**Kick-off memo: battery-powered crop-spraying drone**

Contract sprayers who work small and sloping fields need a multirotor spray drone that two people can run from a pickup. Knapsack work is slow there, and tractors damage the crop or cannot get in. We plan to build 500 a year.

**Work**
- It carries 20 L of spray; payload is 22 kg, to allow for dense mixes.
- It flies 12 minutes per charge at 5.5 kW average.
- Peak lift is at least 1.5 times the loaded weight, for gusts and pull-up.
- Spray output is at least 7 L/min.
- It flies rows by satellite guidance, with its heading known before take-off, and follows the ground. The pilot sees ahead and below.

**Handling**
- Ready to fly but without liquid, it weighs at most 33 kg, for a two-person lift.
- With rotors turning, it stays inside a 2.2 m square landing pad.
- For transport it packs down by hand, without tools, to 1.4 × 0.9 × 0.65 m.
- One person puts in a full load and a fresh battery within two minutes, without tools.

**Field conditions**
- It lands fully loaded at 1 m/s on rough ground. Standing, nothing but its landing gear comes within 50 mm of the ground.
- It meets rain, spray mist, fertiliser and hosing down. Electronics are to pass IPX5.

**Must accept**
- Our dealers' existing battery: 51.8 V, 22 Ah, 8.5 kg, with built-in main switch and 300 A fuse. The body is 84 × 226 mm in plan, the head 233 mm wide and 111 mm long, and the whole pack 285 mm high. Its blade contacts point down under the head's rear overhang.

**Money**
- Factory cost without the battery is under US$5,000, with tooling written off over three years.

Processes and suppliers are open.

**Design reasoning**

**What the brief loads onto each part**

1. **Lift.** I budget 27.5 kg with battery, so take-off mass is 49.5 kg. With four rotors, each hovers at 49.5 × 9.81 / 4 = 121 N. The 1.5 reserve asks 182 N; I size for 220 N.

2. **Landing.** At 1 m/s I estimate 8 to 10 g, about 1.2 kN per foot. Whether cradle and hangers bear that has yet to be calculated; the legs still fall short, see point 13.

**How many rotors fit on the pad**

3. **Four 900 mm rotors, 1,090 mm apart.** Tips clear each other by 190 mm, and the swept square is 1,990 mm. Six rotors with the same gaps would shrink to about 620 mm inside 2.2 m. Their discs total 1.8 m² against 2.5 m², so hovering takes nearly a fifth more power, plus two more motors and arms. The price of four is that one dead motor brings the aircraft down. The flight controller therefore holds it inside a fence, at most 10 m up and at 7 m/s, and stops the other three motors when one dies. The fall takes √(2 × 10 / 9.81) = 1.4 s and carries it 7 × 1.4 = 10 m on. The live motors can push it further until they stop, so I allow three times that: the crew must clear people from inside the fence and from 30 m beyond it.

4. **Direct drive.** Hover needs about 4.9 N m at 2,700 rpm, and peak lift 8.8 N m; both are estimates for the thrust stand. The 94 × 18 mm outrunner gives 5.4 N m continuously. At 100 rpm/V its peak current is 8.8 / 0.0955 = 92 A, inside the controller's 120 A. Lift passes through the upper of two 6001 bearings into a lip in the motor base.

5. **Folding blades in PA6-GF30.** A 130 g blade with its mass centre 0.19 m out pulls 0.13 × 440² × 0.19 = 4.8 kN at 4,200 rpm. A moulded-in brass bush on a steel sleeve takes this. The plastic round it sees 50 MPa, under half its wet strength; its fatigue life is to be tested. The mould carries 4° extra pitch, because a wet blade untwists by that much at peak.

**Packing down without unplugging anything**

6. **Front arms fold 105° aft, rear arms 34° inward.** Folding the front arms forward would put their rotors at x = −753 and make the package over 1.5 m long. Folded aft, it measures about 1.23 × 0.78 × 0.57 m. Rear arms go first.

7. **Front joint.** An aluminium knuckle turns on an 8 mm pin, and a ball lock pin holds it 52 mm away. Peak lift makes 220 × 0.526 = 116 N m, or 2.4 kN in each plate across their 49 mm spacing. That is 47 MPa shear if one pin carries it all. A rubber buffer takes up the play.

8. **Rear joint.** This arm is longer: 220 × 0.656 = 144 N m at the joint. A captive M48 × 2 ring draws the two tube ends together, so the hinge pin only guides the fold. It unscrews by hand. Whether a hand also tightens it enough for that moment, and to stay tight in vibration, must be worked out and tested.

9. **Tubes.** These are carbon, 40 mm outside and 36 inside. The worst section is the hose slot in the rear root tube: 220 × 0.72 = 158 N m gives about 95 MPa before the slot's own stress concentration. That and fatigue must be worked out for the tube's lay-up before release.

**Frame, tank and battery in one stack**

10. **Two 3 mm aluminium plates, 46 mm apart.** Carbon laminate would save about 40 % of their mass. The cost aim decides for laser-cut 6061-T6. Stress peaks where the edge meets the rear root's ear, so that corner has a 40 mm blend.

11. **The tank's sump hangs through the frame.** Standing wholly on the deck, the tank would be about 45 mm taller. It would still fit, but a fifth of the liquid would move up above the arms. The low sump also drains by gravity.

12. **Put the tank in empty and fill it on the aircraft.** A 12 V pump with a hose, which we supply for the pickup, does this at extra cost: 20 L at 30 L/min take 40 s. Tank and battery slide down into one moulded cradle, each locked by an index plunger. The tank's tail covers the battery, so the tank must always come out first.

13. **Legs and feet.** Four ribbed nylon channels stand on hollow rubber feet. With rods between the feet I estimate 87 MPa at touchdown against 100 to 110 MPa for wet material, which is a thin margin; without them the stress may be higher, and is not yet worked out. A broken leg tips the aircraft, so the walls must be thickened; how far, and at what mass, has to be worked out for feet that no rods tie together, and that meet rough ground one or two at a time. Each leg has its own shape and needs its own tool.

**Getting 8 L/min under the rotors**

14. Four bought diaphragm pumps give 2 L/min each at 4 bar. Eight fan nozzles pass 1 L/min each at 3 bar. Two nozzles hang under each rotor, whose wash carries the spray down. Hoses are 10 mm from the tank through two flow meters to the pumps, then 8 mm inside each arm.

**Power and signals in a wet airframe**

15. The average current is 5,500 / 51.8 = 106 A; the peak is about 310 A for seconds. Two 6 AWG leads feed a power board in a sealed tub between the plates. Each arm plugs into a sealed socket through a 10 AWG pair. Arm leads have no fuse, because a blown one would drop the aircraft. A shorted lead could catch fire, so safety from that is missed: each must get a fuse that only a short can blow. It has to bear the controller's 120 A in a hot box, and to break the battery's short-circuit current at 14 × 4.2 = 58.8 V. I can't rate it until the dealers give me that current.

16. The flight controller sits in its own sealed box on four soft dampers. Two satellite antennas on the rear arms, 543 mm apart, give heading at standstill. A radar under the pumps and two cameras under the nose do the rest. Leads cross the folds with slack.

**Making, at 500 aircraft a year**

- Laser-cut, some bent: frame plates, hatch, brackets, sump plate, gaskets. They need only drill jigs, and a mandrel for the camera bracket.
- Injection-moulded: cradle, legs, blades, nose, nozzle stems, power box, electronics cover. One stem shape serves all four arms. Walls have draft, and metal sleeves take the frame and leg bolts' preload.
- Die-cast A380: motor saddle, clamp cap, controller housing; 2,000 of each justify dies.
- Rotomoulded HDPE: the tank, with 3 mm walls. Its tool suits 500 a year, and the necks are spin-welded on.
- Turned or milled: motor parts, hinge parts, rotor hubs, posts.
- Circuit boards to our own layout: power board and flight controller.
- Bought: stators and magnet rings, motor controllers, pumps, nozzles, tubes, sensors, plungers, connectors.

**Assembly**

1. Fit modules and side walls to the lower plate.
2. Add the cradle with its rear legs, then posts and rear roots.
3. Close the upper plate with the power box in it. Pin the rear roots before tightening any screw, so that the pins align the plates.
4. Bolt on the front legs; glue on the feet.
5. Build each arm on the bench with motor and nozzles, slide it in and pin it.
6. Plug in the arms, shut the hatch, and hang the pumps and radar.
7. Fit flight controller, nose and cameras.
8. Screw on the balanced propellers whole.
9. Insert the battery, switched off, then the tank.

**Service.** Arms and pumps unplug with the power box shut. A propeller comes off on four screws and keeps its balance.

**Check against the brief**

The model that follows lacks the thicker legs and the arm fuses; these, the sums still open, the buyer's answer on flight time and the dealers' on the battery hold up its release.

- 20 L and 22 kg: not shown yet. The tank holds an estimated 21 L to the brim, so its room must be measured in the model; the rotors lift 22 kg, but the legs can't yet land it.
- 12 minutes: missed on estimate, and still to be tested. 1,140 Wh / 5,500 W is 12.4 minutes to a flat pack, and mass above budget costs about one minute; the reserve to land on comes off as well. The battery is fixed, so I must ask the buyer: is a shorter flight acceptable, or a smaller load?
- Peak lift: 880 / 486 = 1.8, or 1.7 at the estimated mass; to be tested on the thrust stand.
- 33 kg: met on estimate, at 29.7 kg still without the thicker legs and arm fuses. That exceeds my 27.5 kg budget, mostly through aluminium plates and glass-filled blades and legs. Hover then takes about 5.1 of the motor's 5.4 N m. Legs and fuses eat into both margins: the mass must be summed again with them, and the motor's heat tested.
- 7 L/min: met at 8 L/min on rated figures.
- Guidance, ground following and view: to be tested, as are the fence and the stop after a dead motor.
- 2.2 m pad: met, 1.99 m.
- Packed size without tools: met, 1.23 × 0.78 × 0.57 m.
- Two-minute change: to be tested. Two couplings and one plug come off by hand before the tank lifts, and a full tank of about 24 kg is a heavy lift for one person, hence point 12.
- 1 m/s landing: missed until the legs are thickened, and then to be tested by dropping at the estimated 51.7 kg, which thins the legs' margin further.
- 50 mm clearance: met; the nozzle tips stand at 57 mm. No rods tie the feet together: they would lie only 10 mm up, and one that caught in stubble could tip the aircraft. The thicker legs must do without.
- Weather, chemicals and IPX5: to be tested.
- Battery: the brief's sizes fit, with 0.5 mm play in the cradle. But the cradle also counts on grooves and a latch pocket that the brief doesn't give: I must ask the dealers for a drawing, and alter the cradle if they differ. The 310 A peak is just over the battery's 300 A fuse, which must stand that for seconds; to be tested.
- US$5,000: not costed, which must be done before release. Aluminium plates, the rotomoulded tank, the shared nozzle stem and bought pumps serve it; four leg tools and the filling pump work against it.

design.py (build123d, millimetres) builds the pieces and their assembly, and ends with product, the parts list, where each made piece names the folder of its shop programs. Its other words: bodies: what moves as one, the first standing still; joins: how the copies of a body hold; joints: a tree, each at 0 in the pose drawn; stops: copies that meet at the end of a range; cables: drawn only; order: each copy with the way it comes from, and how far; show: about six seconds of the product at work; carries: the load of its use; yearly: how many are made in a year; spec: the ratings, loads, sizes and flows of such a product; drives: what moves each axis; tools: tool points with their payload; balances: it walks, flies, swims or balances; tolerances: datums, sizes and fits that matter, by piece. Part 1 of 5:

FILE: design.py
"""Four-rotor crop-spraying drone, 20 L. The nose points to -x; y = 0 is the plane of symmetry."""

import functools
import math

from build123d import *


SIDES = (1, -1)  # right, left
UP = (Align.CENTER, Align.CENTER, Align.MIN)
DOWN = (Align.CENTER, Align.CENTER, Align.MAX)
CLEAR = {3: 3.4, 4: 4.5, 5: 5.5, 6: 6.6}  # clearance holes, ISO 273
SINK_D = 8  # counterbore for M4, DIN 974

# Layout
ROTOR_XY = 545
ARM_Z = 272
FRONT_HEADING, REAR_HEADING = 124, 34  # of the right arms, from +x
FRONT_REACH, REAR_REACH, COLLAR_REACH = 466, 752, 656  # from the rotor's axis back to the face of a front knuckle, of a rear root block and of a collar
FRONT_FOLD, REAR_FOLD = 105, 34  # until the arms lie along the tank
FRONT_PROP, REAR_PROP = 34, -53
TUBE_D, TUBE_BORE, TUBE_END = 40, 36, 42
TUBE_LEAD_U, TUBE_LEAD_D, LEAD_BUSH = 26, 16, (13, 19, 7.5)  # way of the leads up to the controller, and its bush: bore, flange, length
POD_PEG_U, POD_PEG_D, POD_PEG_L = -10, 6, 3  # on the saddle, in a hole of the tube: it sets the rotor's axis upright
HOSE_SLOT, HOSE_IN, HOSE_OUT = (28, 10), (-425, -720), (-95, -150)  # where the hose enters and leaves a front and a rear arm, from below

PLATE_T, FRAME_GAP = 3, 46
GAP_Z = ARM_Z - FRAME_GAP / 2
LOWER_Z, UPPER_Z = GAP_Z - PLATE_T, GAP_Z + FRAME_GAP
DECK_Z = UPPER_Z + PLATE_T
PLATE_EAR = 11
UPPER_NOSE = [(-320, 0), (-320, 66), (-317, 128), (-311, 135), (-284, 138)]
LOWER_NOSE = [(-424, 0), (-424, 56), (-376, 66), (-376, 96), (-330, 118), *UPPER_NOSE[-2:]]  # the electronics deck
PLATE_WAIST, WAIST_BLEND = (-214, 122), 40  # from here the edge runs straight aft, and blends into the flank of the rear root's ear
PLATE_WING = [(-84, 141), (-72, 121), (-56, 121), (12, 151)]
PLATE_TAIL = [(66, 158), (102, 147), (102, 128)]
POST_D, LIMITER_D = 12, 8  # sleeves of this diameter take the bolts' preload off the plastics
WALL_X, WALL_Y, WALL_L, WALL_T = -174, 110, 96, 10
WALL_BOLTS, WALL_WINDOW = 37, (56, 26)
PANEL_H, PANEL_T, PANEL_BOX, PANEL_RISE = 45, 2.5, 74, 7.5
PANEL_SCREWS = (86, 36)
HATCH, HATCH_WINDOW = (146, 138), (125, 117)  # over the power board
HATCH_SCREWS = [(x, side * y) for x, y in ((-52, 64), (0, 64), (52, 64)) for side in SIDES] + [(end * 68, 0) for end in SIDES]
HUB_WINDOW, PLUG_WINDOW, PLUG_WINDOW_Y = (44, 100), (72, 29), 86.5  # over the bus hub, and over the arms' plugs
CLINCH = {3: (4.2, 6.3, 1.5), 4: (5.4, 7.9, 2)}  # self-clinching nuts: hole, diameter, height
LARGE_WASHER = (15, 5.3, 1)  # M5, ISO 7093

# Hinges, whose pins are turned from bar that is sold quenched and tempered. Every pin stands in steel bushes in both plates
PIN_D, PIN_PLAY, PIN_HEAD_D, PIN_HEAD_H, PIN_TAP = 8, 0.04, 13, 2.5, 12
PIN_SEAT, PIN_FLANGE_D, PIN_FLANGE = 11, 14, 1.3
PIN_FOOT, PIN_TOP = LOWER_Z - PIN_FLANGE, DECK_Z + PIN_FLANGE
PIN_L = PIN_TOP - PIN_FOOT
BUSH_D, BUSH_L, BUSH_FLANGE_D, BUSH_FLANGE = 10, 9.5, 15, 1
BUFFER_D, BUFFER_BORE, BUFFER_L = 20, 11.5, 40  # a rubber sleeve, stretched 4 % over a post
LUG_H, LUG_R, LUG_Y, BOND = 43.8, 7.5, 29, 0.1
CROSS_U, CROSS_Z, CROSS_SINK = -20.5, 12, 4.5

# Front knuckles. A ball lock pin drops in from above, outboard of the nose: through the knuckle's mouth when the arm is open, through its tail when it is folded
# The open knuckle presses a buffer with 13 N m. That and the rotor's reaction both hold it against one side of its pins.
LOCK_GRIP, LOCK_TIP, LOCK_HEAD, LOCK_BUTTON = 55, 8, (18, 11), (8, 3)
LOCK_BALL, LOCK_OVER, LOCK_BALL_TRAVEL = 3, 9.5, 0.8
LOCK_LEVER, KNUCKLE_SOCKET, KNUCKLE_WAY, KNUCKLE_MOUTH = 52, 56, 22, 2
KNUCKLE_LOCK, KNUCKLE_HINGE = (-LUG_R, LUG_Y), (-LUG_R - LOCK_LEVER, LUG_Y)
KNUCKLE_TAIL = (KNUCKLE_HINGE[0] + LOCK_LEVER * math.cos(math.radians(FRONT_FOLD)), LUG_Y - LOCK_LEVER * math.sin(math.radians(FRONT_FOLD)))
KNUCKLE_BACK, STOP_U, STOP_SQUEEZE = LUG_R - KNUCKLE_TAIL[1], -14, 0.8

# Rear joints. The fluted ring is a union nut, captive on the root tube, that draws the arm's collar onto the root's ferrule in four turns: the arm's moment passes
# from tube to tube, and into the root block
BLOCK_L, BLOCK_BACK, BLOCK_SOCKET, BLOCK_WAY = 41, 24, 37, 30
BLOCK_PINS = [(LUG_R - BLOCK_L, LUG_Y), (-LUG_R, LUG_Y)]
COLLAR_D, COLLAR_PITCH, COLLAR_NOSE, COLLAR_RELIEF, COLLAR_SPIGOT, COLLAR_WAY, COLLAR_SCREW_U = 48, 2, 8, (45, 2.5), 44, 28, 24
COLLAR_HINGE = (COLLAR_NOSE + COLLAR_RELIEF[1] + 0.5 + LUG_R, -33)
COLLAR_L = COLLAR_HINGE[0] + LUG_R
CAM_REACH, CAM_SQUEEZE = 14, 1.5  # the collar's lug snaps past a buffer half way through the fold, which keeps the arm folded
FERRULE_D, FERRULE_T = 45.4, 4
RING_D, RING_L, RING_LIP, RING_BORE, RING_TURNS = 56, 19, 5, 40.5, 6
RING_FLUTES, RING_FLUTE = 16, (6, 1.5, 13)  # the cutter's circle, depth, length
RING_CORD, RING_GROOVE = 1.5, (42.4, 2.1)  # an O-ring in the lip drags on the tube, so that the ring stays as it is set

# Cradle
CRADLE_PLAN = [(-66, 0), (-66, 46), (-8, 107), (54, 107), (76, 126), (180, 126), (196, 106), (196, 0)]  # inside, at the parting
CRADLE_WALL, CRADLE_DRAFT, CRADLE_SKIRT, CRADLE_RIB, CRADLE_LEDGE = 4.2, 0.6, 215, 3.4, 262
CRADLE_SIDE = [(-80, 246), (-30, 246), (10, CRADLE_SKIRT), (166, CRADLE_SKIRT), (205, 244), (205, 294), (196, 298), (186, 312), (125, 322), (92, 330), (74, 330), (68, 304), (44, 304), (40, 311), (-80, 311)]
CRADLE_BOSSES = [((-43, 85), -44), ((-3, 117.5), -90), ((63.5, 129.5), -50), ((94, 136.5), -90)]  # place, and the way to the wall
CRADLE_BOSS_D, CRADLE_NECK, CRADLE_NECK_CORE = 15, 11, 3.2  # a core splits each boss's neck into two ribs
CRADLE_CROSS_X, CRADLE_GUIDE_X, CRADLE_SEAT_X, BATTERY_PLAY = (83.8, 172.2), 100, (123, 132, 141), 0.5
RAMP, RAMP_Y = (9, 22), 100  # lead-in for the battery on all four sides: reach and height
KEY_Y, KEY_DEEP = 40, 6  # a rib in a groove of the battery's back, which stops it if it is turned round
SUMP_GUIDE_X, SUMP_GUIDE_Y, SUMP_PLAY = (10, 38), 20, 2  # the play is 1 % of the rotomoulding's width
CRADLE_LEAD = (37, 283, 16)  # y, z, diameter: a battery lead passes with its lug on
CRADLE_TIES, TIE_SPAN, TIE_STRAP = [((-24, 90.2, 283), 46.4), ((25, 107, 283), 0), ((112, 126, 304), 0)], 14, (3.6, 1)  # where the battery's leads are tied to the wall, and its heading
# Two index plungers in the right wall lock battery and tank. A row is thread, pitch, pin, travel, length of thread, hexagon and knob
BATTERY_PLUNGER, TANK_PLUNGER = (10, 1, 5, 5, 17, (13, 6), (21, 20)), (16, 1.5, 8, 8, 26, (19, 8), (31, 29))
LATCH_X, LATCH_Z, LATCH_SPACER = 114, 277, (16, 10.5, 4)
(LATCH_D, _, LATCH_PIN, LATCH_TRAVEL), (CATCH_D, _, _, CATCH_TRAVEL) = BATTERY_PLUNGER[:4], TANK_PLUNGER[:4]
# The tank's stands in a tab under the skirt, its nut held between two of the sump's guides. It bears 800 N, over three times the full tank's weight.
CATCH_X, CATCH_Z, CATCH_FOOT, CATCH_SPACER = sum(SUMP_GUIDE_X) / 2, 214, 198, (24, 16.5, 15)
CATCH_POCKET, CATCH_RAMP = (16, 8, 2.5), (10, 15)  # in the sump: diameter, depth and rise over the pin; radius and slope of the groove that pushes the pin back
SOCKET_X, SOCKET_Y, SOCKET_Z, SOCKET_TOP, SOCKET_GAP = 185, 44, 290, 314, 1
TANK_PAD_X, TANK_PAD_Y, TANK_PAD_D = (-208, -99), 78, 14

# Battery
BATTERY_X, BATTERY_BACK, BATTERY_HEAD_BACK = 86, 170, 197
BATTERY_W, BATTERY_HEAD_W = 226, 233
BATTERY_Z, BATTERY_TOP, BATTERY_GRIP = 97, 372, 382
BATTERY_GROOVE, BATTERY_GROOVE_DEEP, BATTERY_LEAD_IN = (110, 150), 8, (3, 5, 8)  # the head rests on the cradle at the top of the grooves; the feet are bevelled along, across and high

# A facet is a point on it and its outward normal, on the right side; the left is its mirror image.
TANK_WALL = 3
TANK_EDGE = 10
TANK_SEAT = 311
TANK_FRONT = -224
SUMP_FLOOR = 119
SUMP_FRONT, SUMP_BACK, SUMP_Y = -63, 77, 97
FLANK_FORE = ((-58, 162, TANK_SEAT), (-0.06, 1, 0.05))
FLANK_AFT = ((-58, 162, TANK_SEAT), (0.085, 1, 0.05))
TANK_ROOF = ((0, 80, 476), (0, 0.2, 1))
TANK_CROWN = ((0, 0, 479), (0, 0, 1))
TANK_EAVE = ((85, 0, 380), (0.19, 0, -1))
TANK_TAIL = [((208, 0, 0), (1, 0, 0)), ((188, 138, 0), (40, 21, 0))]
FILLER_AT = (104, 0, 513)
FILLER_TILT = 5
FILLER_UP = (math.sin(math.radians(FILLER_TILT)), 0, math.cos(math.radians(FILLER_TILT)))
TANK_BLOCKS = {
    "belly": [FLANK_FORE, FLANK_AFT, TANK_ROOF, TANK_CROWN, ((0, 0, TANK_SEAT), (0, 0, -1)), ((TANK_FRONT, 0, 0), (-1, 0, 0)), ((TANK_FRONT, 80, 0), (-68, 48, 0)),
              ((-222, 84, 400), (-0.79, 0.85, 1)), ((-222, 0, 407), (-0.75, 0, 1)), ((SUMP_BACK, 0, 0), (1, 0, 0)), ((38, 153, 0), (42, 40, 0))],
    "spine": [((0, 81, 440), (0, 1, 0.12)), ((0, 0, 482), (0, 0, 1)), ((TANK_FRONT, 0, 0), (-1, 0, 0)), ((-150, 0, 482), (-0.68, 0, 1)), ((0, 0, 340), (0, 0, -1)), ((60, 0, 0), (1, 0, 0))],
    "waist": [FLANK_AFT, TANK_ROOF, TANK_CROWN, TANK_EAVE, ((-10, 0, 0), (-1, 0, 0)), ((160, 0, 0), (1, 0, 0))],
    "tail": [FLANK_AFT, TANK_EAVE, *TANK_TAIL, ((188, 0, 399), (1, 0, -1)), ((95, 135, 459), (-0.8, 0.15, 1)), ((0, 120, 494), (0, 0.42, 1)), ((0, 0, 508), (0, 0, 1)), ((60, 0, 0), (-1, 0, 0))],
    "lip": [*TANK_TAIL, ((170, 0, 505), (-0.75, 0, 1)), ((0, 60, 523), (0, 0.42, 1)), ((0, 0, 525), (0, 0, 1)), ((0, 112, 0), (0, 1, 0)), ((0, 0, 450), (0, 0, -1))],
    "turret": [(FILLER_AT, FILLER_UP), ((10, 0, 480), (-38, 0, 22)), ((38, 38, 515), (-1, 1, 0.6)), ((0, 68, 517), (0, 1, 0.3)), ((180, 0, 0), (1, 0, 0)), ((0, 0, 440), (0, 0, -1))],
    "sump": [((SUMP_FRONT, 0, 0), (-1, 0, 0)), ((SUMP_FRONT, 34, 0), (-1.05, 1, 0)), ((0, SUMP_Y, 0), (0, 1, 0)), ((48, SUMP_Y, 0), (0.45, 1, 0)), ((SUMP_BACK, 0, 0), (1, 0, 0)),
             ((0, 0, SUMP_FLOOR), (0, 0, -1)), ((SUMP_FRONT, 0, 136), (-1.1, 0, -1)), ((0, 0, 360), (0, 0, 1))],
}
TANK_BLENDS = [((46, 143, 373), 10), ((10, 0, 482), 8), ((30, 14, 515), 4), ((-134, 14, 482), 4), ((174, 0, 508), 8), *[((103, side * 130, 466), 10) for side in SIDES]]  # a point on the crease, and its radius
HANDLE_OUTLINE = [(-217, 432.4), (-120, 541), (21, 541), (44, 512), (44, 420), (-203, 420)]
HANDLE_WIDTH = 28
HANDLE_EDGE = 7
HANDLE_EYE = ((-50, 496), 135, 48, 20)  # centre, length, height, corner
FILLER_D, FILLER_H, FILLER_BORE, FILLER_SPIGOT = 108, 47, 96, 101.5
BASKET_LEDGE, BASKET_Z, BASKET_L = 2.5, 42, 120  # the strainer hangs on a ledge in the neck, and the cap shuts it in
DRAIN_X, DRAIN_D, DRAIN_H, DRAIN_BORE, DRAIN_SPIGOT = 14, 48, 19, 36, 42
# The closures have coarse trapezoid threads, and shut in under two turns. A row is diameter, lead, depth, the width of a groove's floor, and how far the cap goes on
FILLER_THREAD, DRAIN_THREAD = (FILLER_D, 8, 2.2, 3.6, 15), (DRAIN_D, 5, 1.5, 2.3, 9)
THREAD_ANGLE, THREAD_PLAY, THREAD_RELIEF = 30, 0.3, 0.8  # the play is on the radius; the relief behind a thread is that share of its lead wide
RELIEF_BEVEL = 0.8  # slope of the chamfer that takes the feather edge off the end of a neck's thread
OUTLET_X, LEVEL_X, PORT_D = 55, -27, 12
PORT_PITCH, PORT_FLANGE, PORT_SPIGOT, PORT_RISE, PORT_COLLAR = 1.5, 22, 18, 8.5, (26, 2)  # tapped bosses, welded into the floor
PORT_SEAL, PORT_GLAND, PORT_LEAD_IN = 2.5, (16, 3.3), (0.4, 0.8)  # the O-ring is squeezed 20 % between the fitting's plain shank and the boss's bore, however far the weld melts down

# Nose
NOSE_WALL = 2.5
NOSE_EDGE = 6
NOSE_UNDERSIDE = LOWER_Z - NOSE_WALL
NOSE_FLOOR = ((0, 0, NOSE_UNDERSIDE), (0, 0, -1))
NOSE_FLANK = ((-335, 134, 300), (-0.085, 1, 0))
NOSE_BACK = ((-150, 0, 0), (1, 0, 0))
NOSE_CHEEKS = [NOSE_FLOOR, NOSE_BACK, ((-440, 0, 330), (-1, 0, -0.1)), ((-401, 112, 328), (-50, 34, -6)), ((-401, 113, 328), (-0.32, 1, -0.03)), NOSE_FLANK,
               ((-401, 113, 328), (-0.3, 0.3, 1)), ((-183, 147, 370), (-0.16, 0.42, 1))]
NOSE_SPINE = [NOSE_FLOOR, NOSE_BACK, ((-465, 0, 341), (-1, 0, -0.22)), ((-463, 56, 341), (-0.1, 1, 0.14)), ((-440, 54, 244), (-0.1, 1, -0.8)), ((-227, 74, 400), (-0.03, 1, 0.2))]
NOSE_CROWN = ((-57, -462), 900, 260)  # centre, radius along, radius across
NOSE_SCOOP = [((-386, 0, 0), (1, 0, 0)), ((-386, 73, 0), (0.07, -1, 0)), ((-386, 97, 0), (0.07, 1, 0)), ((-386, 0, 262), (0.06, 0, -1)), ((-386, 85, 318), (0.06, 0.2, 1)), ((-480, 0, 0), (-1, 0, 0))]
NOSE_RIM = [(-228, 76), (-225, 91), (-184, 141), (-184, 200)]
NOSE_NOTCH = [(-340, 200), (-334, 284), (-318, 301), (-250, 307.5), (-140, 314), (-140, 200)]
NOSE_SCREW_X, NOSE_SCREW_Z, STAY_W = -211, 316, 14
NOSE_SLOT = 12.5  # in its floor, so that it slides over the camera's lead

# Legs
# At 49.5 kg a touchdown at 1 m/s makes 10 g on feet that grip and 8 g on feet that slide freely: 80 and 87 MPa in the legs at most, where the wet material bears 100 to 110.
# Both stresses count on rods between the feet. These feet stand singly, so the stress must be worked out afresh, and the walls thickened.
# A row is z, front x, back x, inner y, outer y, and the length and depth of the bevel at the front.
LEG_WALL, REAR_LEG_WALL, LEG_RIB, REAR_LEG_RIB, LEG_EDGE, LEG_DRAFT = 4.2, 4, 2, 2, 5.5, 2
LEG_TENON = (19, 27, 10)  # long, wide, height of its end over the floor
FOOT_L, FOOT_W, FOOT_H, FOOT_Y, FOOT_OFFSET = 49, 40, 17, 218, 8
FOOT_HOLLOW = (23, 29, 6)  # in its sole, into which the leg sinks at 190 N/mm (60 Shore A)
FOOT_X = (-306, 284)


def tenon_rows(x):
    return [(z, x - LEG_TENON[0] / 2, x + LEG_TENON[0] / 2, FOOT_Y - LEG_TENON[1] / 2, FOOT_Y + LEG_TENON[1] / 2, 6, 2) for z in (FOOT_H + 1, LEG_TENON[2] - 1)]


FRONT_LEG = [(LOWER_Z, -309, -236, 62, 120, 40, 14), (222, -310, -249, 86, 134, 34, 18), (164, -365, -316, 130, 186, 24, 16), (156, -368, -325, 135, 192, 14, 8), (146, -366, -335, 140, 196, 8, 4),
             (136, -363, -336, 145, 199, 7, 3), *tenon_rows(FOOT_X[0] - FOOT_OFFSET)]
LEG_SEAT_Y = CRADLE_PLAN[4][1] + CRADLE_WALL
LEG_SEAT = {z: LEG_SEAT_Y - abs(z - GAP_Z) * math.tan(math.radians(CRADLE_DRAFT)) for z in (308, GAP_Z, 222)}
REAR_LEG = [(308, 138, 180, LEG_SEAT[308], 143, 7, 2), (GAP_Z, 124, 221, LEG_SEAT[GAP_Z], 153, 7, 2), (222, 150, 240, LEG_SEAT[222], 166, 7, 2), (84, 294, 332, 178, 208, 7, 2),
            (74, 303, 336, 182, 211, 7, 2), (64, 306, 334, 186, 214, 7, 2), (56, 305, 329, 189, 217, 7, 2), *tenon_rows(FOOT_X[1] + FOOT_OFFSET)]
FRONT_LEG_RIBS = [(220, 0), (201, -45), (184, -45), (166, -45), (150, 0), (122, 30), (96, -30), (70, 30), (44, -30)]  # height and slant
REAR_LEG_RIBS = [(248, 0), (228, -15), (205, -50), (175, -50), (145, -50), (118, -50), (95, -50), (68, 0), (40, -30)]
LEG_FLANGE, LEG_HEEL, LEG_GUSSET_X, FRONT_LEG_BOLTS = 6, 3.5, -261, [(-295, 99), (-295, 77), (-272, 77)]  # a gusset ties the flange to the back wall, and behind it the flange is thin
INNER_LEG_FLANGE = 5.8  # what its draft leaves of the flange at the two inner bolts
LEG_BLOCK = [(-308, 69), (-262, 69), (-268, 81), (-283, 99), (-288, 112), (-308, 112)]  # between the plates, outside the knuckle's sweep: it turns the leg's moment into forces in their planes
REAR_LEG_BOLTS, REAR_LEG_GRIP, BOLT_POCKET_D, POCKET_WALL = [(143, 271), (169, 271), (156, 295), (161, 229)], 8, 16, 3  # x, z; the grip is that of wall and leg together

# Blades
# A row is the distance from the blade's pivot, chord, thickness, pitch angle, and the height of the leading edge over the root's middle.
# The pitch is the mould's: it includes the 4 degrees by which a wet blade untwists at its peak speed
# The sections are 9 to 12 % thick, with the mass well forward: a wet blade (E 6, G 1.3 GPa) is free of flutter to 4600 rpm, against the controller's limit of 4200.
# A blade pulls 2.1 kN in hover and 4.8 kN at 4200 rpm, which make 22 and 50 MPa round its moulded-in bush, under half the wet strength.
# Blades are weighed into pairs, and each rotor is balanced.
BLADE_ROOT_R, BLADE_WEB, BLADE_BOSS_D, BLADE_ROOT_T, BLADE_BUSH, BLADE_GATE_FLAT = 30, 5.8, 28, 12, (20, 10.1), 0.2  # a disc, with a boss round the bush
BLADE_ROWS = [(6, 38, 5, 0, 0), (28, 46, 5.6, 2, 0), (64, 53, 6.4, 14, 4.5), (100, 64, 6.4, 18, 6.5), (140, 74, 6.4, 18.5, 7.5), (190, 71, 6.4, 17, 6.5), (250, 62, 6.4, 14.5, 5), (310, 51, 5.6, 12.5, 3), (365, 39, 3.6, 11, 0.5),
              (400, 27, 2, 10, -2), (418, 10, 1.6, 9, -4)]
BLADE_LEAD = 0.38  # share of the chord ahead of the pivot line
BLADE_EDGE = 0.9

# Tank fittings
CAP_WALL, GASKET_T = 3, 2
CAP_RELIEF, CAP_LEDGE, GASKET_OVER = 1.2, 0.2, 1.5  # over the thread's diameter: the relief in a cap, which ends just short of the floor, and the gasket, which it grips
GASKET_SQUEEZE, BEAD_W, BEAD_H = 0.3, 0.8, 1  # by a bead on the neck
FILLER_CAP_D, FILLER_CAP_H, FILLER_BAND, VENT_D = 128, 37, 25, 6
DRAIN_CAP_H, KEEPER_H, KEEPER_SLOT = 17, 14, (54, 3.5, 1.2)  # long, high, deep
SUMP_PLATE_PLAN, SUMP_PLATE_T = [(-43, 0), (-43, 36), (-2, 78), (44, 78), (70, 50), (70, 0)], 4

# Motor mount; heights are over the floor, u runs out along the arm from the rotor's axis
CAST_WALL, CAST_DRAFT = 2.5, 2
HOUSING_U, HOUSING_W, HOUSING_Z, HOUSING_TOP = (-78, 43), 58, 294.5, 313
HOOD_U, HOOD_W, HOOD_TOP = (-76, -54), 42, 324
CLAMP_L, CLAMP_D, CLAMP_GAP, CLAMP_BOSS_D = 82, 46, 1, 9
CLAMP_BOLTS = [(u, v) for u in (-33, 33) for v in (-24, 24)]
LID_SCREWS = [(-72.5, v) for v in (-23.5, 23.5)]
SADDLE_T, SADDLE_FINS = 3, (-72, -65, -58, -51)
STEM_PLATE_Z, STEM_PLATE_T, STEM_PLATE = 243.5, 2.5, (76, 58)
ESC_U, ESC_W, ESC_H = (-72, 16), 36, 12
PHASE_D, PHASE_PCD, PHASE_HOLE_D, PHASE_LIP_D = 3.5, 4.8, 10, 11.7  # the motor's three leads pass the roof in a sealing grommet, whose lip lies in a vent of the base
DRAIN_U, DRAIN_HOLE_D, POCKET_Z = 18, 3, ARM_Z + 15.5  # the housing's floor drains into the saddle's two pockets, and each of these through two holes in its side
LENS_D, LENS_L, LENS_WALL, LENS_SPIGOT, LENS_LOBE = 38, 18, 2, 7, (22, 36, 13)

# Motor, 94 x 18 stator
MOTOR_D, MOTOR_H = 102, 40
BASE_FOOT_D, BASE_D, BASE_T, BASE_PCD, BASE_TAP = 78, 100, 8.5, 39, 9
BASE_VENTS, BASE_VENT_R, BASE_VENT_D = 8, 35, 12
BASE_RIM_H, BASE_RIM_W, BASE_WINDOW = 4, 3, 22  # a rim under the bell, with a cooling window beside each vent
STATOR_D, STATOR_BORE, STATOR_Z, STATOR_L, STATOR_SLOTS, COIL_RISE = 94, 50, 13, 18, 36, 2.5
AIR_GAP, MAGNETS, YOKE_BORE, YOKE_Z = 0.4, 42, 99, 13.5
SHAFT_D, BEARING_D, BEARING_W, BEARING_RING = 12, 28, 8, 17  # 6001
BEARING_Z, BEARING_LIP, BEARING_SEATS = (4, 21), 24, (BEARING_D + 0.01, BEARING_D - 0.02)  # the lower slides on its wave washer, H7; the upper is fast, N7
WAVE_H, PILOT_BORE = 1.4, 20
BELL_FLANGE, BELL_T, BELL_HUB_D, BELL_HUB_T, BELL_NOSE_D = 2, 5, 56, 8, 16.5
BELL_VENTS, BELL_VENT_R, BELL_VENT_W, BELL_VENT_ARC = 6, 37, 14, 26
SHAFT_HEAD_D, SHAFT_HEAD_H, SHAFT_PILOT, SHAFT_PRESS, SHAFT_TAP = 18, 2, 3, 0.03, 12
PROP_SCREWS = (12, 44)  # along and across the blades: the screws stand clear of the hub plate and the roots, so a balanced propeller goes on and off whole

# Propeller hub. Each blade folds on a sleeve that takes its pull
BLADE_PIVOT, SLEEVE_D, SLEEVE_PLAY = 32, 10, 0.04
HUB_D, HUB_EAR, HUB_T, HUB_SINK, HUB_REGISTER = 60, 15, 11.5, 6, 2
FRICTION_D, FRICTION_T = 24, 0.5
DISC_SPRING, DISC_FREE, DISC_FITTED = (20, 10.2, 0.5), 1.15, 0.8  # DIN 2093 C; 220 N as fitted
HUB_PLATE_W, HUB_PLATE_T, COUNTERSINK_D = 22, 6, 11.2
BLADE_BOLT_L = 30  # M5, ISO 10642: it has 8.2 of thread in the hub, and ends 1.3 short of the hub's seat
HUB_Z = HOUSING_TOP + MOTOR_H
BLADE_Z = HUB_Z + HUB_T + FRICTION_T + BLADE_ROOT_T / 2
HUB_PLATE_Z = BLADE_Z + BLADE_ROOT_T / 2 + FRICTION_T + DISC_FITTED
SLEEVE = (SLEEVE_D - SLEEVE_PLAY, CLEAR[5], HUB_PLATE_Z - HUB_Z - HUB_T + 2 * HUB_REGISTER)

# Nozzle stems
FRONT_STEM_SHIFT = -16
STEM_D, STEM_BORE, STEM_FORK_Z, STEM_INLET_Z, STEM_INLET_L, STEM_INLET_D = 20, 13, 170, 188, 21, 16
STEM_FLARE_D, STEM_FLARE_Z, STEM_SCREW_R = 36, (226, 237), 12
BRANCH_D, BRANCH_SLOPE, BRANCH_L, PLUG_THREAD, PLUG_CORE = 19, 26, 165, 14, 161
# The fork's channel is moulded open and shut by a cover, vibration-welded on one flat land that runs all round it
SEAM_X, COVER_HALF, WELD_STROKE = 3, 9, 0.6  # the cover stands free by the welder's stroke at every step
CHANNEL_R, CHANNEL_END, WELD_BEAD, WELD_BEAD_H = 5.8, 125.3, (6.5, 8.2), 0.8  # the bead as moulded; it melts down 0.5 and bears 1.5 MPa at 4 bar
BULKHEAD_X, BULKHEAD_Z, LINK_X, LINK_D, LINK_L = 0.5, 153, -2, 5, 30  # the stem's bore, and a hole that is drilled through each plug's port, pass under the land
INLET_FLAT, SINK_PAD, SINK_PAD_D = 5, (-7.7, 130, 106.5), 8  # they keep the wall even under the inlet and at the spouts
SPOUT_Y, SPOUT_D, SPOUT_Z, SPOUT_BORE = 135, 18, 72, 10.8
VALVE_Z, VALVE_THREAD, SPOUT_THREAD, INLET_THREAD, THREAD_L = 132, 15, 12, 10, 10  # all of pitch 1; the spouts leave 8 for the plugs, which bear 60 N at 4 bar

# Antennas
ANTENNA_REACH = 489
MAST_BASE, MAST_WALL, MAST_EAR, MAST_EAR_T, MAST_BOLT = (32, 50), 2.5, (14, 68), 3.5, 30
MAST_UPPER, MAST_LOWER = (33, 38, 58), (22, 44, 47)  # neck diameter, height of the cone, height in all
MAST_RIB = 2.2  # two on each ear
ANTENNA_STUD = 8

# Pumps and sensors
PUMP_X, PUMP_Y, PUMP_Z = (-212, -151), 104, 127
PUMP_HEAD, PUMP_MOTOR, PUMP_OUTLET_Z, PUMP_SCREW_Z, PUMP_SCREWS = (48, 41), (38, 45), 138, 150, 26
TEE_Z = 107
SHEET_T, SHEET_R = 2, 2
HANGER_X = sum(PUMP_X) / 2
HANGER_LINE = [(56, LOWER_Z - 1), (79, LOWER_Z - 1), (79, 123), (65, 92), (65, 73)]
HANGER_SIDE = [(0, 250), (49, 250), (49, 140), (12, 134), (12, 86), (34, 86), (34, 73), (0, 73)]  # from its middle
HANGER_SLOTS, HANGER_BOLTS = [(193, 48, 15), (149, 18, 10)], (42, 64)  # a slot is height, length and width
PUMP_PLUG_Z, PUMP_SOCKET, PUMP_PLUG = 205, (8, 14, 6), (10, 32)  # M8, IEC 61076-2-104, inboard of the hanger: diameter, length and that of the thread
RADAR_SCREWS, RADAR_SCREW_Z, RADAR_TOP = (-27, -9, 9, 27), 79.5, 93
METER_X, METER_Y, METER_Z = -100, 24, 198
METER_LINE = [(-22, LOWER_Z - 1), (1, LOWER_Z - 1), (1, 184)]
CAMERA_W, CAMERA_X, CAMERA_SCREW_X = 38, -397, -385
CAMERA_SCREW_Z = (222, 206, 191, 177)
CAMERA_SIDE = [(-391, 250), (-391, 170), (-378, 170), (-348, 234), (-348, 250)]
FORWARD_CAMERA = [(-420, 199), (-379, 199), (-379, 229), (-416, 229), (-424, 222), (-432, 219), (-431, 201)]  # x, z
DOWNWARD_CAMERA = [(-416, 170), (-379, 170), (-379, 198.5), (-420, 198.5)]
CAMERA_CASE_SCREWS = [(-411, 211), (-403, 221), (-408, 191)]
CAMERA_BOLTS, CAMERA_LEAD = [(-356.5, side * 12) for side in SIDES], (-402, 9)

# Electronics
POWER_BOARD_X, POWER_BOARD, POWER_BOARD_HOLES, BOARD_T = -150, (116, 108), (106, 96), 1.6
FLIGHT_BOARD, FLIGHT_BOARD_HOLES = (60, 70), (52, 62)
FLIGHT_PLUG_Y, PLUG_H = 18, 7.3  # JST GH, mated
STANDOFF_H, STANDOFF_TAP, GROMMET_FLANGE = 10, 5, 2
# Four hollow dampers of 0.2 N/mm carry the 0.14 kg box at 12 Hz in heave, 13 in pitch and 20 in roll. Of the slowest rotor shake (34 Hz) it gets 17, 20 and 55 %, and of the blades' (68 Hz) about a tenth.
DAMPER_H, DAMPER_D, DAMPER_NECK, DAMPER_LIP, DAMPER_BORE, DAMPER_WALL = 10, 14, 7, 10, 4.5, 0.7
BOX_X, BOX_BASE, BOX_DAMPERS = -277, (88, 138), (60, 124)
BOX_COVER, BOX_FLANGE, BOX_H, BOX_WALL, BOX_SCREWS = (72, 98), (87, 113), 30, 2, (77, 103)
BOX_LEAD_Y, BOX_LEAD_D, BOX_CABLE_D, BOX_VENT_D = 39.5, 12, 5, 3
BOX_GASKET_T, BOX_GAP, BOX_STOP_D = 2, 1.4, 5.6  # cover and hatch stand on stops, and squeeze the foam by 30 %
BOX_Z = DECK_Z + DAMPER_H
FLIGHT_BOARD_Z = BOX_Z + SHEET_T + STANDOFF_H
POWER_BOX, POWER_BOX_Z, POWER_BOX_TOP, POWER_BOX_DRAFT = (124, 116), GAP_Z + 4, DECK_Z + 2.5, 1  # a sealed tub that hangs in the deck
POWER_BOARD_Z, POWER_BOSS = POWER_BOX_Z + 10, (6.5, 2.3, 8.5)  # diameter, and that and the depth of its hole
POWER_RESTS, POWER_REST_D = [(x, side * y) for x, y in ((-10, 49), (4, 20)) for side in SIDES], 3  # under the board, where its terminals are tightened
ENTRY_GRIP = 0.8  # by which the lips of its grommets stand closer than the box's wall is thick
# Finished leads go in and out: their lugs and plugs pass the holes, and the grommets are slit. Each arm has a sealed socket, whose two spigots fill their holes.
SPIGOT_D, MAIN_ENTRY_D, SERVICE_ENTRY_D, ENTRY_LIP = 10, 16, 20, 4
MAIN_LEAD_D, ARM_LEAD_D, SERVICE_LEAD_D, SERVICE_Z, SERVICE_PITCH = 6.5, 4.5, 4, 282, 6
ARM_SOCKET, ARM_PLUG, ARM_CONTACT, TAB_W = (26, 14, 10), (24, 13, 16), (8, 7), 8.5  # the plug passes the rear joint's bore
FRAME_LEAD, SENSOR_LEAD = (-240, 0, 20), (-236, -43, 12)  # x, y, diameter
MODULE_X, MODULE_Y, MODULE = -390, 30, (56, 44)
CONVERTER_X, CONVERTER, HUB_BOX_X, HUB_BOX = -333, (36, 56, 18), -277, (44, 50, 14)
RTK_H, RADIO_H = 16, 20
# The power board's terminals are tapped blocks; places are from its middle. A copper bridge joins the four of a battery pole, and has a stud for the lead's lug, whose barrel ends 8 short of the grommet.
BATTERY_TERMINALS, TERMINAL_PITCH, TERMINAL_W, TERMINAL_H = (44.5, 30), 14, 10, 6
TERMINAL_TAP, TERMINAL_PIN, TERMINAL_PIN_PITCH, TERMINAL_PIN_HOLE = 5.6, (1.1, 2.5), 4.435, 1.85  # nine square pins, side and length; the pitch is that of the REDCUBE range
TERMINAL_TOP = POWER_BOARD_Z + BOARD_T + TERMINAL_H
BRIDGE, BRIDGE_AT, BRIDGE_T, STUD_X, STUD_D, STUD_L, STUD_SPACER = (38, 27), (38, 30.5), 3, 26, 6, 20, (12, CLEAR[6], 4)
EYE_W, EYE_T, EYE_BARREL, EYE_REACH = 12, 1.6, (7.5, 5.4, 12), 24  # lug for 16 mm2 and M6, DIN 46235
EYE_Z = TERMINAL_TOP + BRIDGE_T + STUD_SPACER[2]
MAIN_LEAD_Z = EYE_Z + EYE_BARREL[0] / 2
ARM_OUTLET_X, ARM_TERMINAL_Y = (-24, 4), 37
PUMP_OUTLET_Y, SERVICE_OUTLET_Y = (7.5, 22), 36

# Hoses
HOSE_D, SUCTION_D, PUSH_IN = 8, 10, 10  # outside diameters, and how far they go into a fitting
ELBOW_AXIS, ELBOW_REACH, UNION_L = 11, 20, 14
OUTLET_DROP, OUTLET_REACH, METER_AXIS, METER_PORT = 13, 22, 16, 24


def heading(angle, plane="XY"):
    c, s = math.cos(math.radians(angle)), math.sin(math.radians(angle))
    return Vector(c, s, 0) if plane == "XY" else Vector(c, 0, s)


def spot(frame, *point):
    return (frame * Pos(*point)).position


def plan(frame, *point):
    return tuple(spot(frame, *point))[:2]


def facing(at, way):
    """A place whose z axis points along way."""
    return Location(Plane(at, z_dir=way))


def corners(length, width):
    return [(a * length / 2, b * width / 2) for a in SIDES for b in SIDES]


def circle_of(diameter, count=4, start=45):
    return [tuple(heading(start + 360 * k / count) * diameter / 2)[:2] for k in range(count)]


def rod(start, end, d):
    way = Vector(end) - Vector(start)
    return Solid.make_cylinder(d / 2, way.length, Plane(start, z_dir=way))


def slab(x0, x1, width, z0, z1):
    return Solid.make_box(x1 - x0, width, z1 - z0, Plane((x0, -width / 2, z0)))


def pad(length, width, radius=0):
    with BuildSketch() as sketch:
        RectangleRounded(length, width, radius) if radius else Rectangle(length, width)
    return sketch.sketch


def mirrored(half, radius=0):
    """The outline that a right half, from the centre line round to it again, makes with its mirror image."""
    half = [point for point in half if point[1]]
    with BuildSketch() as sketch:
        Polygon(*[(x, -y) for x, y in half], *half[::-1], align=None)
        if radius:
            fillet(sketch.vertices(), radius)
    return sketch.sketch


def drafted(sketch, height, draft):
    """A sketch drawn up along its normal (down, if height is negative), narrowing by the draft angle."""
    with BuildPart() as part:
        extrude(sketch, amount=height, taper=draft)
    return part.part


def tray(u0, u1, width, radius, z0, z1, draft=CAST_DRAFT):
    """A drafted block with round corners, at full size at z0."""
    shrink = abs(z1 - z0) * math.tan(math.radians(draft))
    with BuildPart() as block:
        loft([Pos((u0 + u1) / 2, 0, z) * pad(u1 - u0 - 2 * s, width - 2 * s, max(radius - s, 0.5)) for z, s in ((z0, 0), (z1, shrink))], ruled=True)
    return block.part


def peg(x, y, d, z0, z1, draft=CAST_DRAFT):
    """A drafted boss or core pin, d across at z0."""
    return Solid.make_cone(d / 2, d / 2 - abs(z1 - z0) * math.tan(math.radians(draft)), abs(z1 - z0), Plane((x, y, z0), z_dir=(0, 0, z1 - z0)))


def turned(profile):
    with BuildPart() as part:
        with BuildSketch(Plane.XZ):
            Polygon(*profile, align=None)
        revolve(axis=Axis.Z)
    return part.part


PITCH = {3: 0.5, 4: 0.7, 5: 0.8}  # ISO 261


def hole(at, along, d, depth, tap=None, pitch=None):
    """A hole of a drill jig. tap is "through", or "blind" with depth as the length of the thread."""
    return {"at": tuple(at), "along": tuple(along), "d": d, "depth": depth, "tap": tap, "pitch": pitch}


def blind_thread(d, depth, pitch=None):
    """Radius and depth round a blind tapped hole: the thread, three pitches of core hole, the drill's point."""
    pitch = pitch or PITCH[d]
    core, floor = (d - pitch) / 2, depth + 3 * pitch
    return [(d / 2, 0), (d / 2, depth), (core, depth), (core, floor), (0, floor + 0.6 * core)]


def drilled(blank, holes, turn=0):
    """turn is that of each cutter about its own axis."""
    cutters = [facing(h["at"], h["along"]) * Rot(0, 0, turn) * turned([(0, 0), *(blind_thread(h["d"], h["depth"], h["pitch"]) if h["tap"] == "blind" else [(h["d"] / 2, 0), (h["d"] / 2, h["depth"]), (0, h["depth"])])]) for h in holes]
    with BuildPart() as part:
        add(blank)
        add(cutters, mode=Mode.SUBTRACT)
    return part.part


def bent(line, width):
    """Sheet bent along x through the corners (y, z) of its middle line."""
    with BuildPart() as sheet:
        with BuildSketch(Plane.YZ):
            with BuildLine():
                FilletPolyline(*line, radius=SHEET_R + SHEET_T / 2)
            trace(line_width=SHEET_T)
        extrude(amount=width / 2, both=True)
    return sheet.part


def on_wall(z):
    """How far the cradle's side wall has thinned, on each face, at that height."""
    return abs(z - GAP_Z) * math.tan(math.radians(CRADLE_DRAFT))


# Places. The arms are numbered front right, front left, rear right, rear left.
ARMS = [(row, side) for row in (-1, 1) for side in SIDES]
HEADINGS = [side * (FRONT_HEADING if row < 0 else REAR_HEADING) for row, side in ARMS]
HANDS = [-row * side for row, side in ARMS]
MOTORS = [Location((row * ROTOR_XY, side * ROTOR_XY, 0), (0, 0, turn)) for (row, side), turn in zip(ARMS, HEADINGS)]
PROPS = [Location((row * ROTOR_XY, side * ROTOR_XY, 0), (0, 0, side * (FRONT_PROP if row < 0 else REAR_PROP))) for row, side in ARMS]
ROOTS = [motor * Location((-FRONT_REACH if row < 0 else -REAR_REACH, 0, ARM_Z), (0 if row == side else 180, 0, 0)) for motor, (row, side) in zip(MOTORS, ARMS)]
COLLARS = [motor * Location((-COLLAR_REACH, 0, ARM_Z), (0 if side > 0 else 180, 0, 0)) for motor, side in zip(MOTORS[2:], SIDES)]
STEMS = [Location((row * ROTOR_XY + (FRONT_STEM_SHIFT if row < 0 else 0), side * ROTOR_XY, 0), (0, 0, 0 if row < 0 else 180)) for row, side in ARMS]
MASTS = [motor * Pos(-ANTENNA_REACH, 0, ARM_Z) for motor in MOTORS[2:]]
PUMPS = [Location((x, side * PUMP_Y, PUMP_Z), (0, 0, 90 - 90 * side)) for x in PUMP_X for side in SIDES]
HANGERS = [Location((HANGER_X, 0, 0), (0, 0, 90 - 90 * side)) for side in SIDES]
HINGES = [plan(root, *KNUCKLE_HINGE) for root in ROOTS[:2]] + [plan(collar, *COLLAR_HINGE) for collar in COLLARS]
LOCKS = [plan(root, *KNUCKLE_LOCK) for root in ROOTS[:2]]
UNIONS = [collar * Rot(0, 90, 0) for collar in COLLARS]  # z runs out along the arm
ROOT_PINS = [plan(root, *pin) for root in ROOTS[2:] for pin in BLOCK_PINS]
STOP_POST = plan(ROOTS[0], STOP_U, STOP_SQUEEZE - KNUCKLE_BACK - BUFFER_D / 2)
CAM_POST = tuple(Vector(HINGES[2]) + heading(REAR_HEADING - 90 - REAR_FOLD / 2) * (CAM_REACH + LUG_R + BUFFER_D / 2 - CAM_SQUEEZE))[:2]
FOLD_POST = (HINGES[2][0] - LUG_R - POST_D / 2, HINGES[2][1] - CAM_REACH)  # stops the folded rear arm
POSTS = [(x, side * y) for x, y in (STOP_POST, CAM_POST, FOLD_POST) for side in SIDES]
LEG_BOLTS = [(x, side * y) for side in SIDES for x, y in FRONT_LEG_BOLTS]
WALL_SCREWS = [(WALL_X + end * WALL_BOLTS, side * WALL_Y) for end in (-1, 1) for side in SIDES]
CRADLE_BOLTS = [(x, side * y) for (x, y), _ in CRADLE_BOSSES for side in SIDES]
FLANK_TURN = math.degrees(math.atan(-NOSE_FLANK[1][0]))
NOSE_STAYS = [Location((NOSE_SCREW_X, side * WALL_Y, DECK_Z), (0, 0, 90 - 90 * side + side * FLANK_TURN)) for side in SIDES]
STAY_REACH = (Vector(NOSE_FLANK[0]) - Vector(NOSE_SCREW_X, WALL_Y, 0)).dot(Vector(NOSE_FLANK[1]).normalized()) - NOSE_WALL
STAY_LINE = [(-6, 1), (STAY_REACH - 1, 1), (STAY_REACH - 1, NOSE_SCREW_Z - DECK_Z + 6.5)]
NOSE_SCREWS = [stay * facing((0, STAY_REACH + NOSE_WALL, NOSE_SCREW_Z - DECK_Z), (0, 1, 0)) for stay in NOSE_STAYS]
LEAD_TIES = [Location((x, side * y, z), (0, 0, 90 - 90 * side + side * turn)) * Pos(0, CRADLE_WALL - on_wall(z - TIE_SPAN / 2)) for (x, y, z), turn in CRADLE_TIES for side in SIDES]
LATCH = facing((LATCH_X, LEG_SEAT_Y - on_wall(LATCH_Z - LATCH_SPACER[0] / 2) + LATCH_SPACER[2], LATCH_Z), (0, 1, 0))
CATCH = facing((CATCH_X, CRADLE_PLAN[2][1] + CRADLE_WALL - on_wall(CATCH_Z + CATCH_SPACER[0] / 2) + CATCH_SPACER[2], CATCH_Z), (0, 1, 0))
LEG_BOLT_Y = {z: CRADLE_PLAN[4][1] + on_wall(z + math.copysign(5, GAP_Z - z)) for _, z in REAR_LEG_BOLTS}


def box_entry(x, y, z, way):
    """A place on a wall of the power box, on its outer face, with z pointing out."""
    return facing(Vector(x, y, z) - Vector(way) * (DECK_Z - z) * math.tan(math.radians(POWER_BOX_DRAFT)), way)


ARM_ENTRIES = [Location(box_entry(ARM_OUTLET_X[row > 0], side * POWER_BOX[1] / 2, TERMINAL_TOP + BRIDGE_T / 2, (0, side, 0)).position, (-90 * side, 0, 0)) for row, side in ARMS]
SERVICE_ENTRIES = [box_entry(-POWER_BOX[0] / 2, side * PUMP_OUTLET_Y[1], SERVICE_Z, (-1, 0, 0)) for side in SIDES]
MAIN_ENTRIES = [box_entry(POWER_BOX[0] / 2, side * CRADLE_LEAD[0], MAIN_LEAD_Z, (1, 0, 0)) for side in SIDES]
POLES = [(end * TERMINAL_PITCH / 2, 0) for end in SIDES]  # of an arm's socket: plus, minus
POWER_BOX_HOLES = [hole(spot(entry, 0, 0, 0.2), -entry.z_axis.direction, d, BOX_WALL + 1)
                   for entries, d in (([entry * Pos(*pole) for entry in ARM_ENTRIES for pole in POLES], SPIGOT_D), (SERVICE_ENTRIES, SERVICE_ENTRY_D), (MAIN_ENTRIES, MAIN_ENTRY_D)) for entry in entries]
BRIDGE_SCREWS = [(BATTERY_TERMINALS[0] + x, BATTERY_TERMINALS[1] + y) for x, y in corners(TERMINAL_PITCH, TERMINAL_PITCH)]
TERMINALS = [(x, side * y) for side in SIDES for x, y in BRIDGE_SCREWS] + [(ARM_OUTLET_X[row > 0] + x, side * ARM_TERMINAL_Y) for row, side in ARMS for x, _ in POLES]
TERMINAL_PINS = [(i * TERMINAL_PIN_PITCH, j * TERMINAL_PIN_PITCH) for i in (-1, 0, 1) for j in (-1, 0, 1)]
BRIDGE_STUD = (STUD_X - BRIDGE_AT[0], CRADLE_LEAD[0] - BRIDGE_AT[1])
NOSE_HOLES = [hole(screw.position, -screw.z_axis.direction, CLEAR[4], NOSE_WALL + 1) for screw in NOSE_SCREWS] + [hole((x, y, NOSE_UNDERSIDE), (0, 0, 1), CLEAR[4], NOSE_WALL + 1) for x, y in CAMERA_BOLTS]
KEEPER_HOLES = [hole((-FILLER_D / 2 - 5.5, 2, KEEPER_H / 2), (0, -1, 0), 3.5, 4)]
CRADLE_HOLES = [*[hole((x, side * LEG_SEAT_Y, z), (0, -side, 0), LIMITER_D, CRADLE_WALL + 1) for x, z in REAR_LEG_BOLTS for side in SIDES],
                *[hole((x, y, UPPER_Z), (0, 0, -1), LIMITER_D, FRAME_GAP + 1) for x, y in CRADLE_BOLTS],
                *[hole((CRADLE_PLAN[0][0] - CRADLE_WALL, side * CRADLE_LEAD[0], CRADLE_LEAD[1]), (1, 0, 0), CRADLE_LEAD[2], CRADLE_WALL + 4) for side in SIDES],
                *[hole(spot(tie, 0, 0.2, end * TIE_SPAN / 2), spot(tie, 0, -1, 0) - tie.position, 4.2, CRADLE_WALL + 1) for tie in LEAD_TIES for end in SIDES],
                hole((CATCH_X, CRADLE_PLAN[2][1] + CRADLE_WALL, CATCH_Z), (0, -1, 0), CATCH_D + 0.2, CRADLE_WALL + 1),
                hole((LATCH_X, LEG_SEAT_Y, LATCH_Z), (0, -1, 0), LATCH_D + 0.2, CRADLE_WALL + 1)]

COLLAR_THREADS, FERRULE_THREADS = ([hole((0, side * TUBE_BORE / 2, z), (0, -side, 0), 4, (TUBE_BORE - COLLAR_WAY) / 2 + 0.5, "through") for side in SIDES]
                                   for z in (COLLAR_L + COLLAR_SCREW_U, -FERRULE_T - COLLAR_SCREW_U))
HANGER_NUTS = [(HANGER_X + end * HANGER_BOLTS[0], side * HANGER_BOLTS[1]) for side in SIDES for end in SIDES]
BRACKET_NUTS = [*HANGER_NUTS, *[(METER_X - 14, side * METER_Y) for side in SIDES], *CAMERA_BOLTS]
DAMPERS = [(BOX_X + x, y) for x, y in corners(*BOX_DAMPERS)]
HATCH_NUTS = [(POWER_BOARD_X + x, y) for x, y in HATCH_SCREWS]
WALL_HOLES = [hole((end * WALL_BOLTS, edge * FRAME_GAP / 2, WALL_T / 2), (0, -edge, 0), 4, 10, "blind") for end in SIDES for edge in SIDES]
HOUSING_HOLES = [hole((u, v, HOUSING_Z), (0, 0, 1), d, depth, "blind") for places, d, depth in ((CLAMP_BOLTS, 4, 11), (LID_SCREWS, 3, 8)) for u, v in places]
SADDLE_DRAINS = [hole((u, side * (CLAMP_D + 1) / 2, POCKET_Z + DRAIN_HOLE_D / 2 - 0.2), (0, -side, 0), DRAIN_HOLE_D, 4.2) for u in (-DRAIN_U, DRAIN_U) for side in SIDES]
KNUCKLE_PINS = [KNUCKLE_HINGE, KNUCKLE_LOCK, KNUCKLE_TAIL]
KNUCKLE_WAY_AT = facing((Vector(KNUCKLE_HINGE) + Vector(KNUCKLE_TAIL)) / 2 + heading(270 - FRONT_FOLD) * LUG_R, heading(90 - FRONT_FOLD))  # z runs in, square to the tail face


def faceted(facets, radius, inset=0, both=True, crown=None):
    """A convex body bounded by facets, all its edges rounded to radius; inset gives the same body one wall further in."""
    with BuildPart() as block:
        Box(1400, 1400, 1400)
        for (x, y, z), (i, j, k) in facets:
            for side in SIDES if both and j else (1,):
                normal = Vector(i, side * j, k).normalized()
                split(bisect_by=Plane(Vector(x, side * y, z) - normal * radius, z_dir=normal), keep=Keep.BOTTOM)
        if crown:
            (x, z), along, across = crown
            with Locations(Location((x, 0, z), (90, 0, 0))):
                Torus(along - across, across - radius, mode=Mode.INTERSECT)
        offset(amount=radius - inset, kind=Kind.ARC)
    return block.part


FILLER = Plane(FILLER_AT, x_dir=(FILLER_UP[2], 0, -FILLER_UP[0]), z_dir=FILLER_UP)


def creases(solid, angle):
    """The edges at which faces meet at more than that angle."""
    sides = {}
    for face in solid.faces():
        for edge in face.edges():
            sides.setdefault(edge, []).append(face.normal_at(edge @ 0.5))
    return [edge for edge, normals in sides.items() if normals[0].get_angle(normals[-1]) > angle]


@functools.cache
def tank_body(inset=0):
    """The tank as a solid: its outside, or with inset the room in it."""
    with BuildPart() as handle:
        with BuildSketch(Plane.XZ) as side:
            Polygon(*HANDLE_OUTLINE[::-1], align=None)
            fillet(side.vertices().group_by(Axis.Y)[-1], 24)
            with Locations(HANDLE_EYE[0]):
                RectangleRounded(*HANDLE_EYE[1:], mode=Mode.SUBTRACT)
            if inset:
                offset(amount=-inset)
        extrude(amount=HANDLE_WIDTH / 2 - inset, both=True)
        fillet([edge for face in handle.faces().filter_by(Axis.Y) for edge in face.edges() if edge.center().Z > HANDLE_OUTLINE[0][1] + 2 * TANK_WALL], HANDLE_EDGE - inset)
    blocks = [faceted(facets, TANK_EDGE, inset) for facets in TANK_BLOCKS.values()]
    with BuildPart() as tank:
        for block in (*blocks, handle.part):
            add(block)
        for at, radius in TANK_BLENDS:
            fillet(min(creases(tank.part, 5), key=lambda edge: edge.distance_to(at)), radius + inset)
        (pocket, deep, rise), (radius, slope) = CATCH_POCKET, CATCH_RAMP
        add(facing((CATCH_X, SUMP_Y + 1, CATCH_Z + rise), (0, -1, 0)) * peg(0, 0, pocket + 2 * inset, 0, deep + 1 + inset), mode=Mode.SUBTRACT)
        with Locations(Location((CATCH_X, SUMP_Y + radius - deep, SUMP_FLOOR), (-slope, 0, 0))):
            Cylinder(radius + inset, 12 * deep, mode=Mode.SUBTRACT)
    return tank.part


def tank_room():
    """The melt runs off the ridge where the sump meets the belly, and off the back of the latch's pocket, and rounds them."""
    room = tank_body(TANK_WALL).solid()
    for radius, low, high in ((TANK_WALL + 0.7, UPPER_Z, TANK_SEAT + 2 * TANK_WALL), (TANK_WALL, CATCH_FOOT, UPPER_Z)):
        room = room.fillet(radius, [edge for edge in creases(room, 76) if low < edge.center().Z < high])
    return room


def make_tank():
    with BuildPart() as tank:
        add(tank_body())
        add(tank_room(), mode=Mode.SUBTRACT)
        with Locations(FILLER):
            Cylinder(FILLER_SPIGOT / 2, 2 * TANK_WALL + 2, mode=Mode.SUBTRACT)
        with Locations((DRAIN_X, 0, SUMP_FLOOR)):
            Cylinder(DRAIN_SPIGOT / 2, 4 * TANK_WALL, mode=Mode.SUBTRACT)
        with Locations((OUTLET_X, 0, SUMP_FLOOR), (LEVEL_X, 0, SUMP_FLOOR)):
            Cylinder(PORT_SPIGOT / 2, 4 * TANK_WALL, mode=Mode.SUBTRACT)
    return tank.part


@functools.cache
def nose_body(inset=0):
    """The nose as a solid that runs on past its rim: its outside, or with inset the room in it."""
    cheeks, spine = faceted(NOSE_CHEEKS, NOSE_EDGE, inset), faceted(NOSE_SPINE, NOSE_EDGE, inset, crown=NOSE_CROWN)
    scoop = faceted(NOSE_SCOOP, NOSE_EDGE, -inset, both=False)
    with BuildPart() as nose:
        add(cheeks)
        add([scoop, scoop.mirror(Plane.XZ)], mode=Mode.SUBTRACT)
        add(spine)
    return nose.part


def nose_cuts():
    """What lies behind the rim, the notch for the frame and the front arms, and the slot for the camera's lead."""
    with BuildPart() as cuts:
        with BuildSketch(Plane.XY.offset(180)):
            Polygon(*[(x, -y) for x, y in NOSE_RIM], (-100, -NOSE_RIM[-1][1]), (-100, NOSE_RIM[-1][1]), *NOSE_RIM[::-1], align=None)
        extrude(amount=300, dir=(0, 0, 1))
        with BuildSketch(Plane.XZ):
            Polygon(*NOSE_NOTCH[::-1], align=None)
        extrude(amount=NOSE_RIM[-1][1], both=True)
        with BuildSketch(Plane.XY.offset(NOSE_UNDERSIDE)):
            SlotCenterPoint((NOSE_NOTCH[0][0], 0), (CAMERA_LEAD[0], 0), NOSE_SLOT)
        extrude(amount=2 * NOSE_WALL)
    return cuts.part


@functools.cache
def nose_shell():
    with BuildPart() as nose:
        add(nose_body())
        add([nose_body(NOSE_WALL), nose_cuts()], mode=Mode.SUBTRACT)
    return nose.part


def make_nose():
    return drilled(nose_shell(), NOSE_HOLES)


def leg_body(rows, wall=0):
    """A right leg as a solid through its rows; with wall, the channel in it, which is open inboard."""
    sections = []
    for k, (z, x0, x1, y0, y1, long, deep) in enumerate(rows):
        pairs = [(rows[i], rows[i + 1]) for i in (k - 1, k) if 0 <= i < len(rows) - 1]
        front, back, outer = (wall * sum(math.hypot(1, (b[i] - a[i]) / (b[0] - a[0])) for a, b in pairs) / len(pairs) for i in (1, 2, 4))
        x0, x1, y0, y1 = x0 + front, x1 - back, y0 - wall, y1 - outer
        lean = (y1 - y0) * math.tan(math.radians(LEG_DRAFT))
        with BuildSketch(Plane.XY.offset(z)) as section:
            Polygon((x0, y0), (x1, y0), (x1 - lean, y1), (x0 + long - 0.3 * wall, y1), (x0 + lean, y1 - deep), align=None)
            fillet([v for v in section.vertices() if v.Y > y0 + 1], max(LEG_EDGE - wall, 1))
        sections.append(section.sketch)
    with BuildPart() as leg:
        loft(sections, ruled=True)
        split(bisect_by=Plane((0, FOOT_Y, LEG_TENON[2] + wall), z_dir=(0, -0.012 if not wall else 0.012, 1)))
    return leg.part


def blade_section(at, chord, thick, pitch, rise, hand):
    """A cambered aerofoil with blunt edges, thickest at 22 % of its chord; the leading edge is toward +y on a blade that turns anticlockwise."""
    turn = math.radians(pitch)
    camber = 0.03 * chord * min(pitch / 5, 1)

    def point(share, face):
        high = 4 * camber * share * (1 - share) + face * (BLADE_EDGE + (thick - BLADE_EDGE) * 3.29 * share**0.5 * (1 - share) ** 1.75) / 2
        return Vector(at, hand * chord * (BLADE_LEAD - share) * math.cos(turn), rise - share * chord * math.sin(turn) + high)

    shares = (0, 0.05, 0.15, 0.3, 0.5, 0.75, 1)
    upper, lower = ([point(share, face) for share in shares] for face in (1, -1))
    return Wire([Edge.make_spline(upper), Edge.make_line(upper[-1], lower[-1]), Edge.make_spline(lower[::-1]), Edge.make_line(lower[0], upper[0])])


@functools.cache
def make_blade(hand):
    """hand 1 turns anticlockwise seen from above, -1 clockwise. The origin is the pivot."""
    half = [(0, BLADE_ROOT_T / 2), (BLADE_BOSS_D / 2 - 0.1, BLADE_ROOT_T / 2), (BLADE_BOSS_D / 2, BLADE_WEB / 2), (BLADE_ROOT_R - 0.05, BLADE_WEB / 2)]
    with BuildPart() as blade:
        add(Solid.make_loft([blade_section(*row, hand) for row in BLADE_ROWS]))
        add(turned([*[(r, -z) for r, z in half], (BLADE_ROOT_R, 0), *half[::-1]]), rotation=(0, 0, 180))
        Cylinder(BLADE_BUSH[0] / 2, BLADE_ROOT_T, mode=Mode.SUBTRACT)
        split(bisect_by=Plane.YZ.offset(BLADE_GATE_FLAT - BLADE_ROOT_R))
    return blade.part
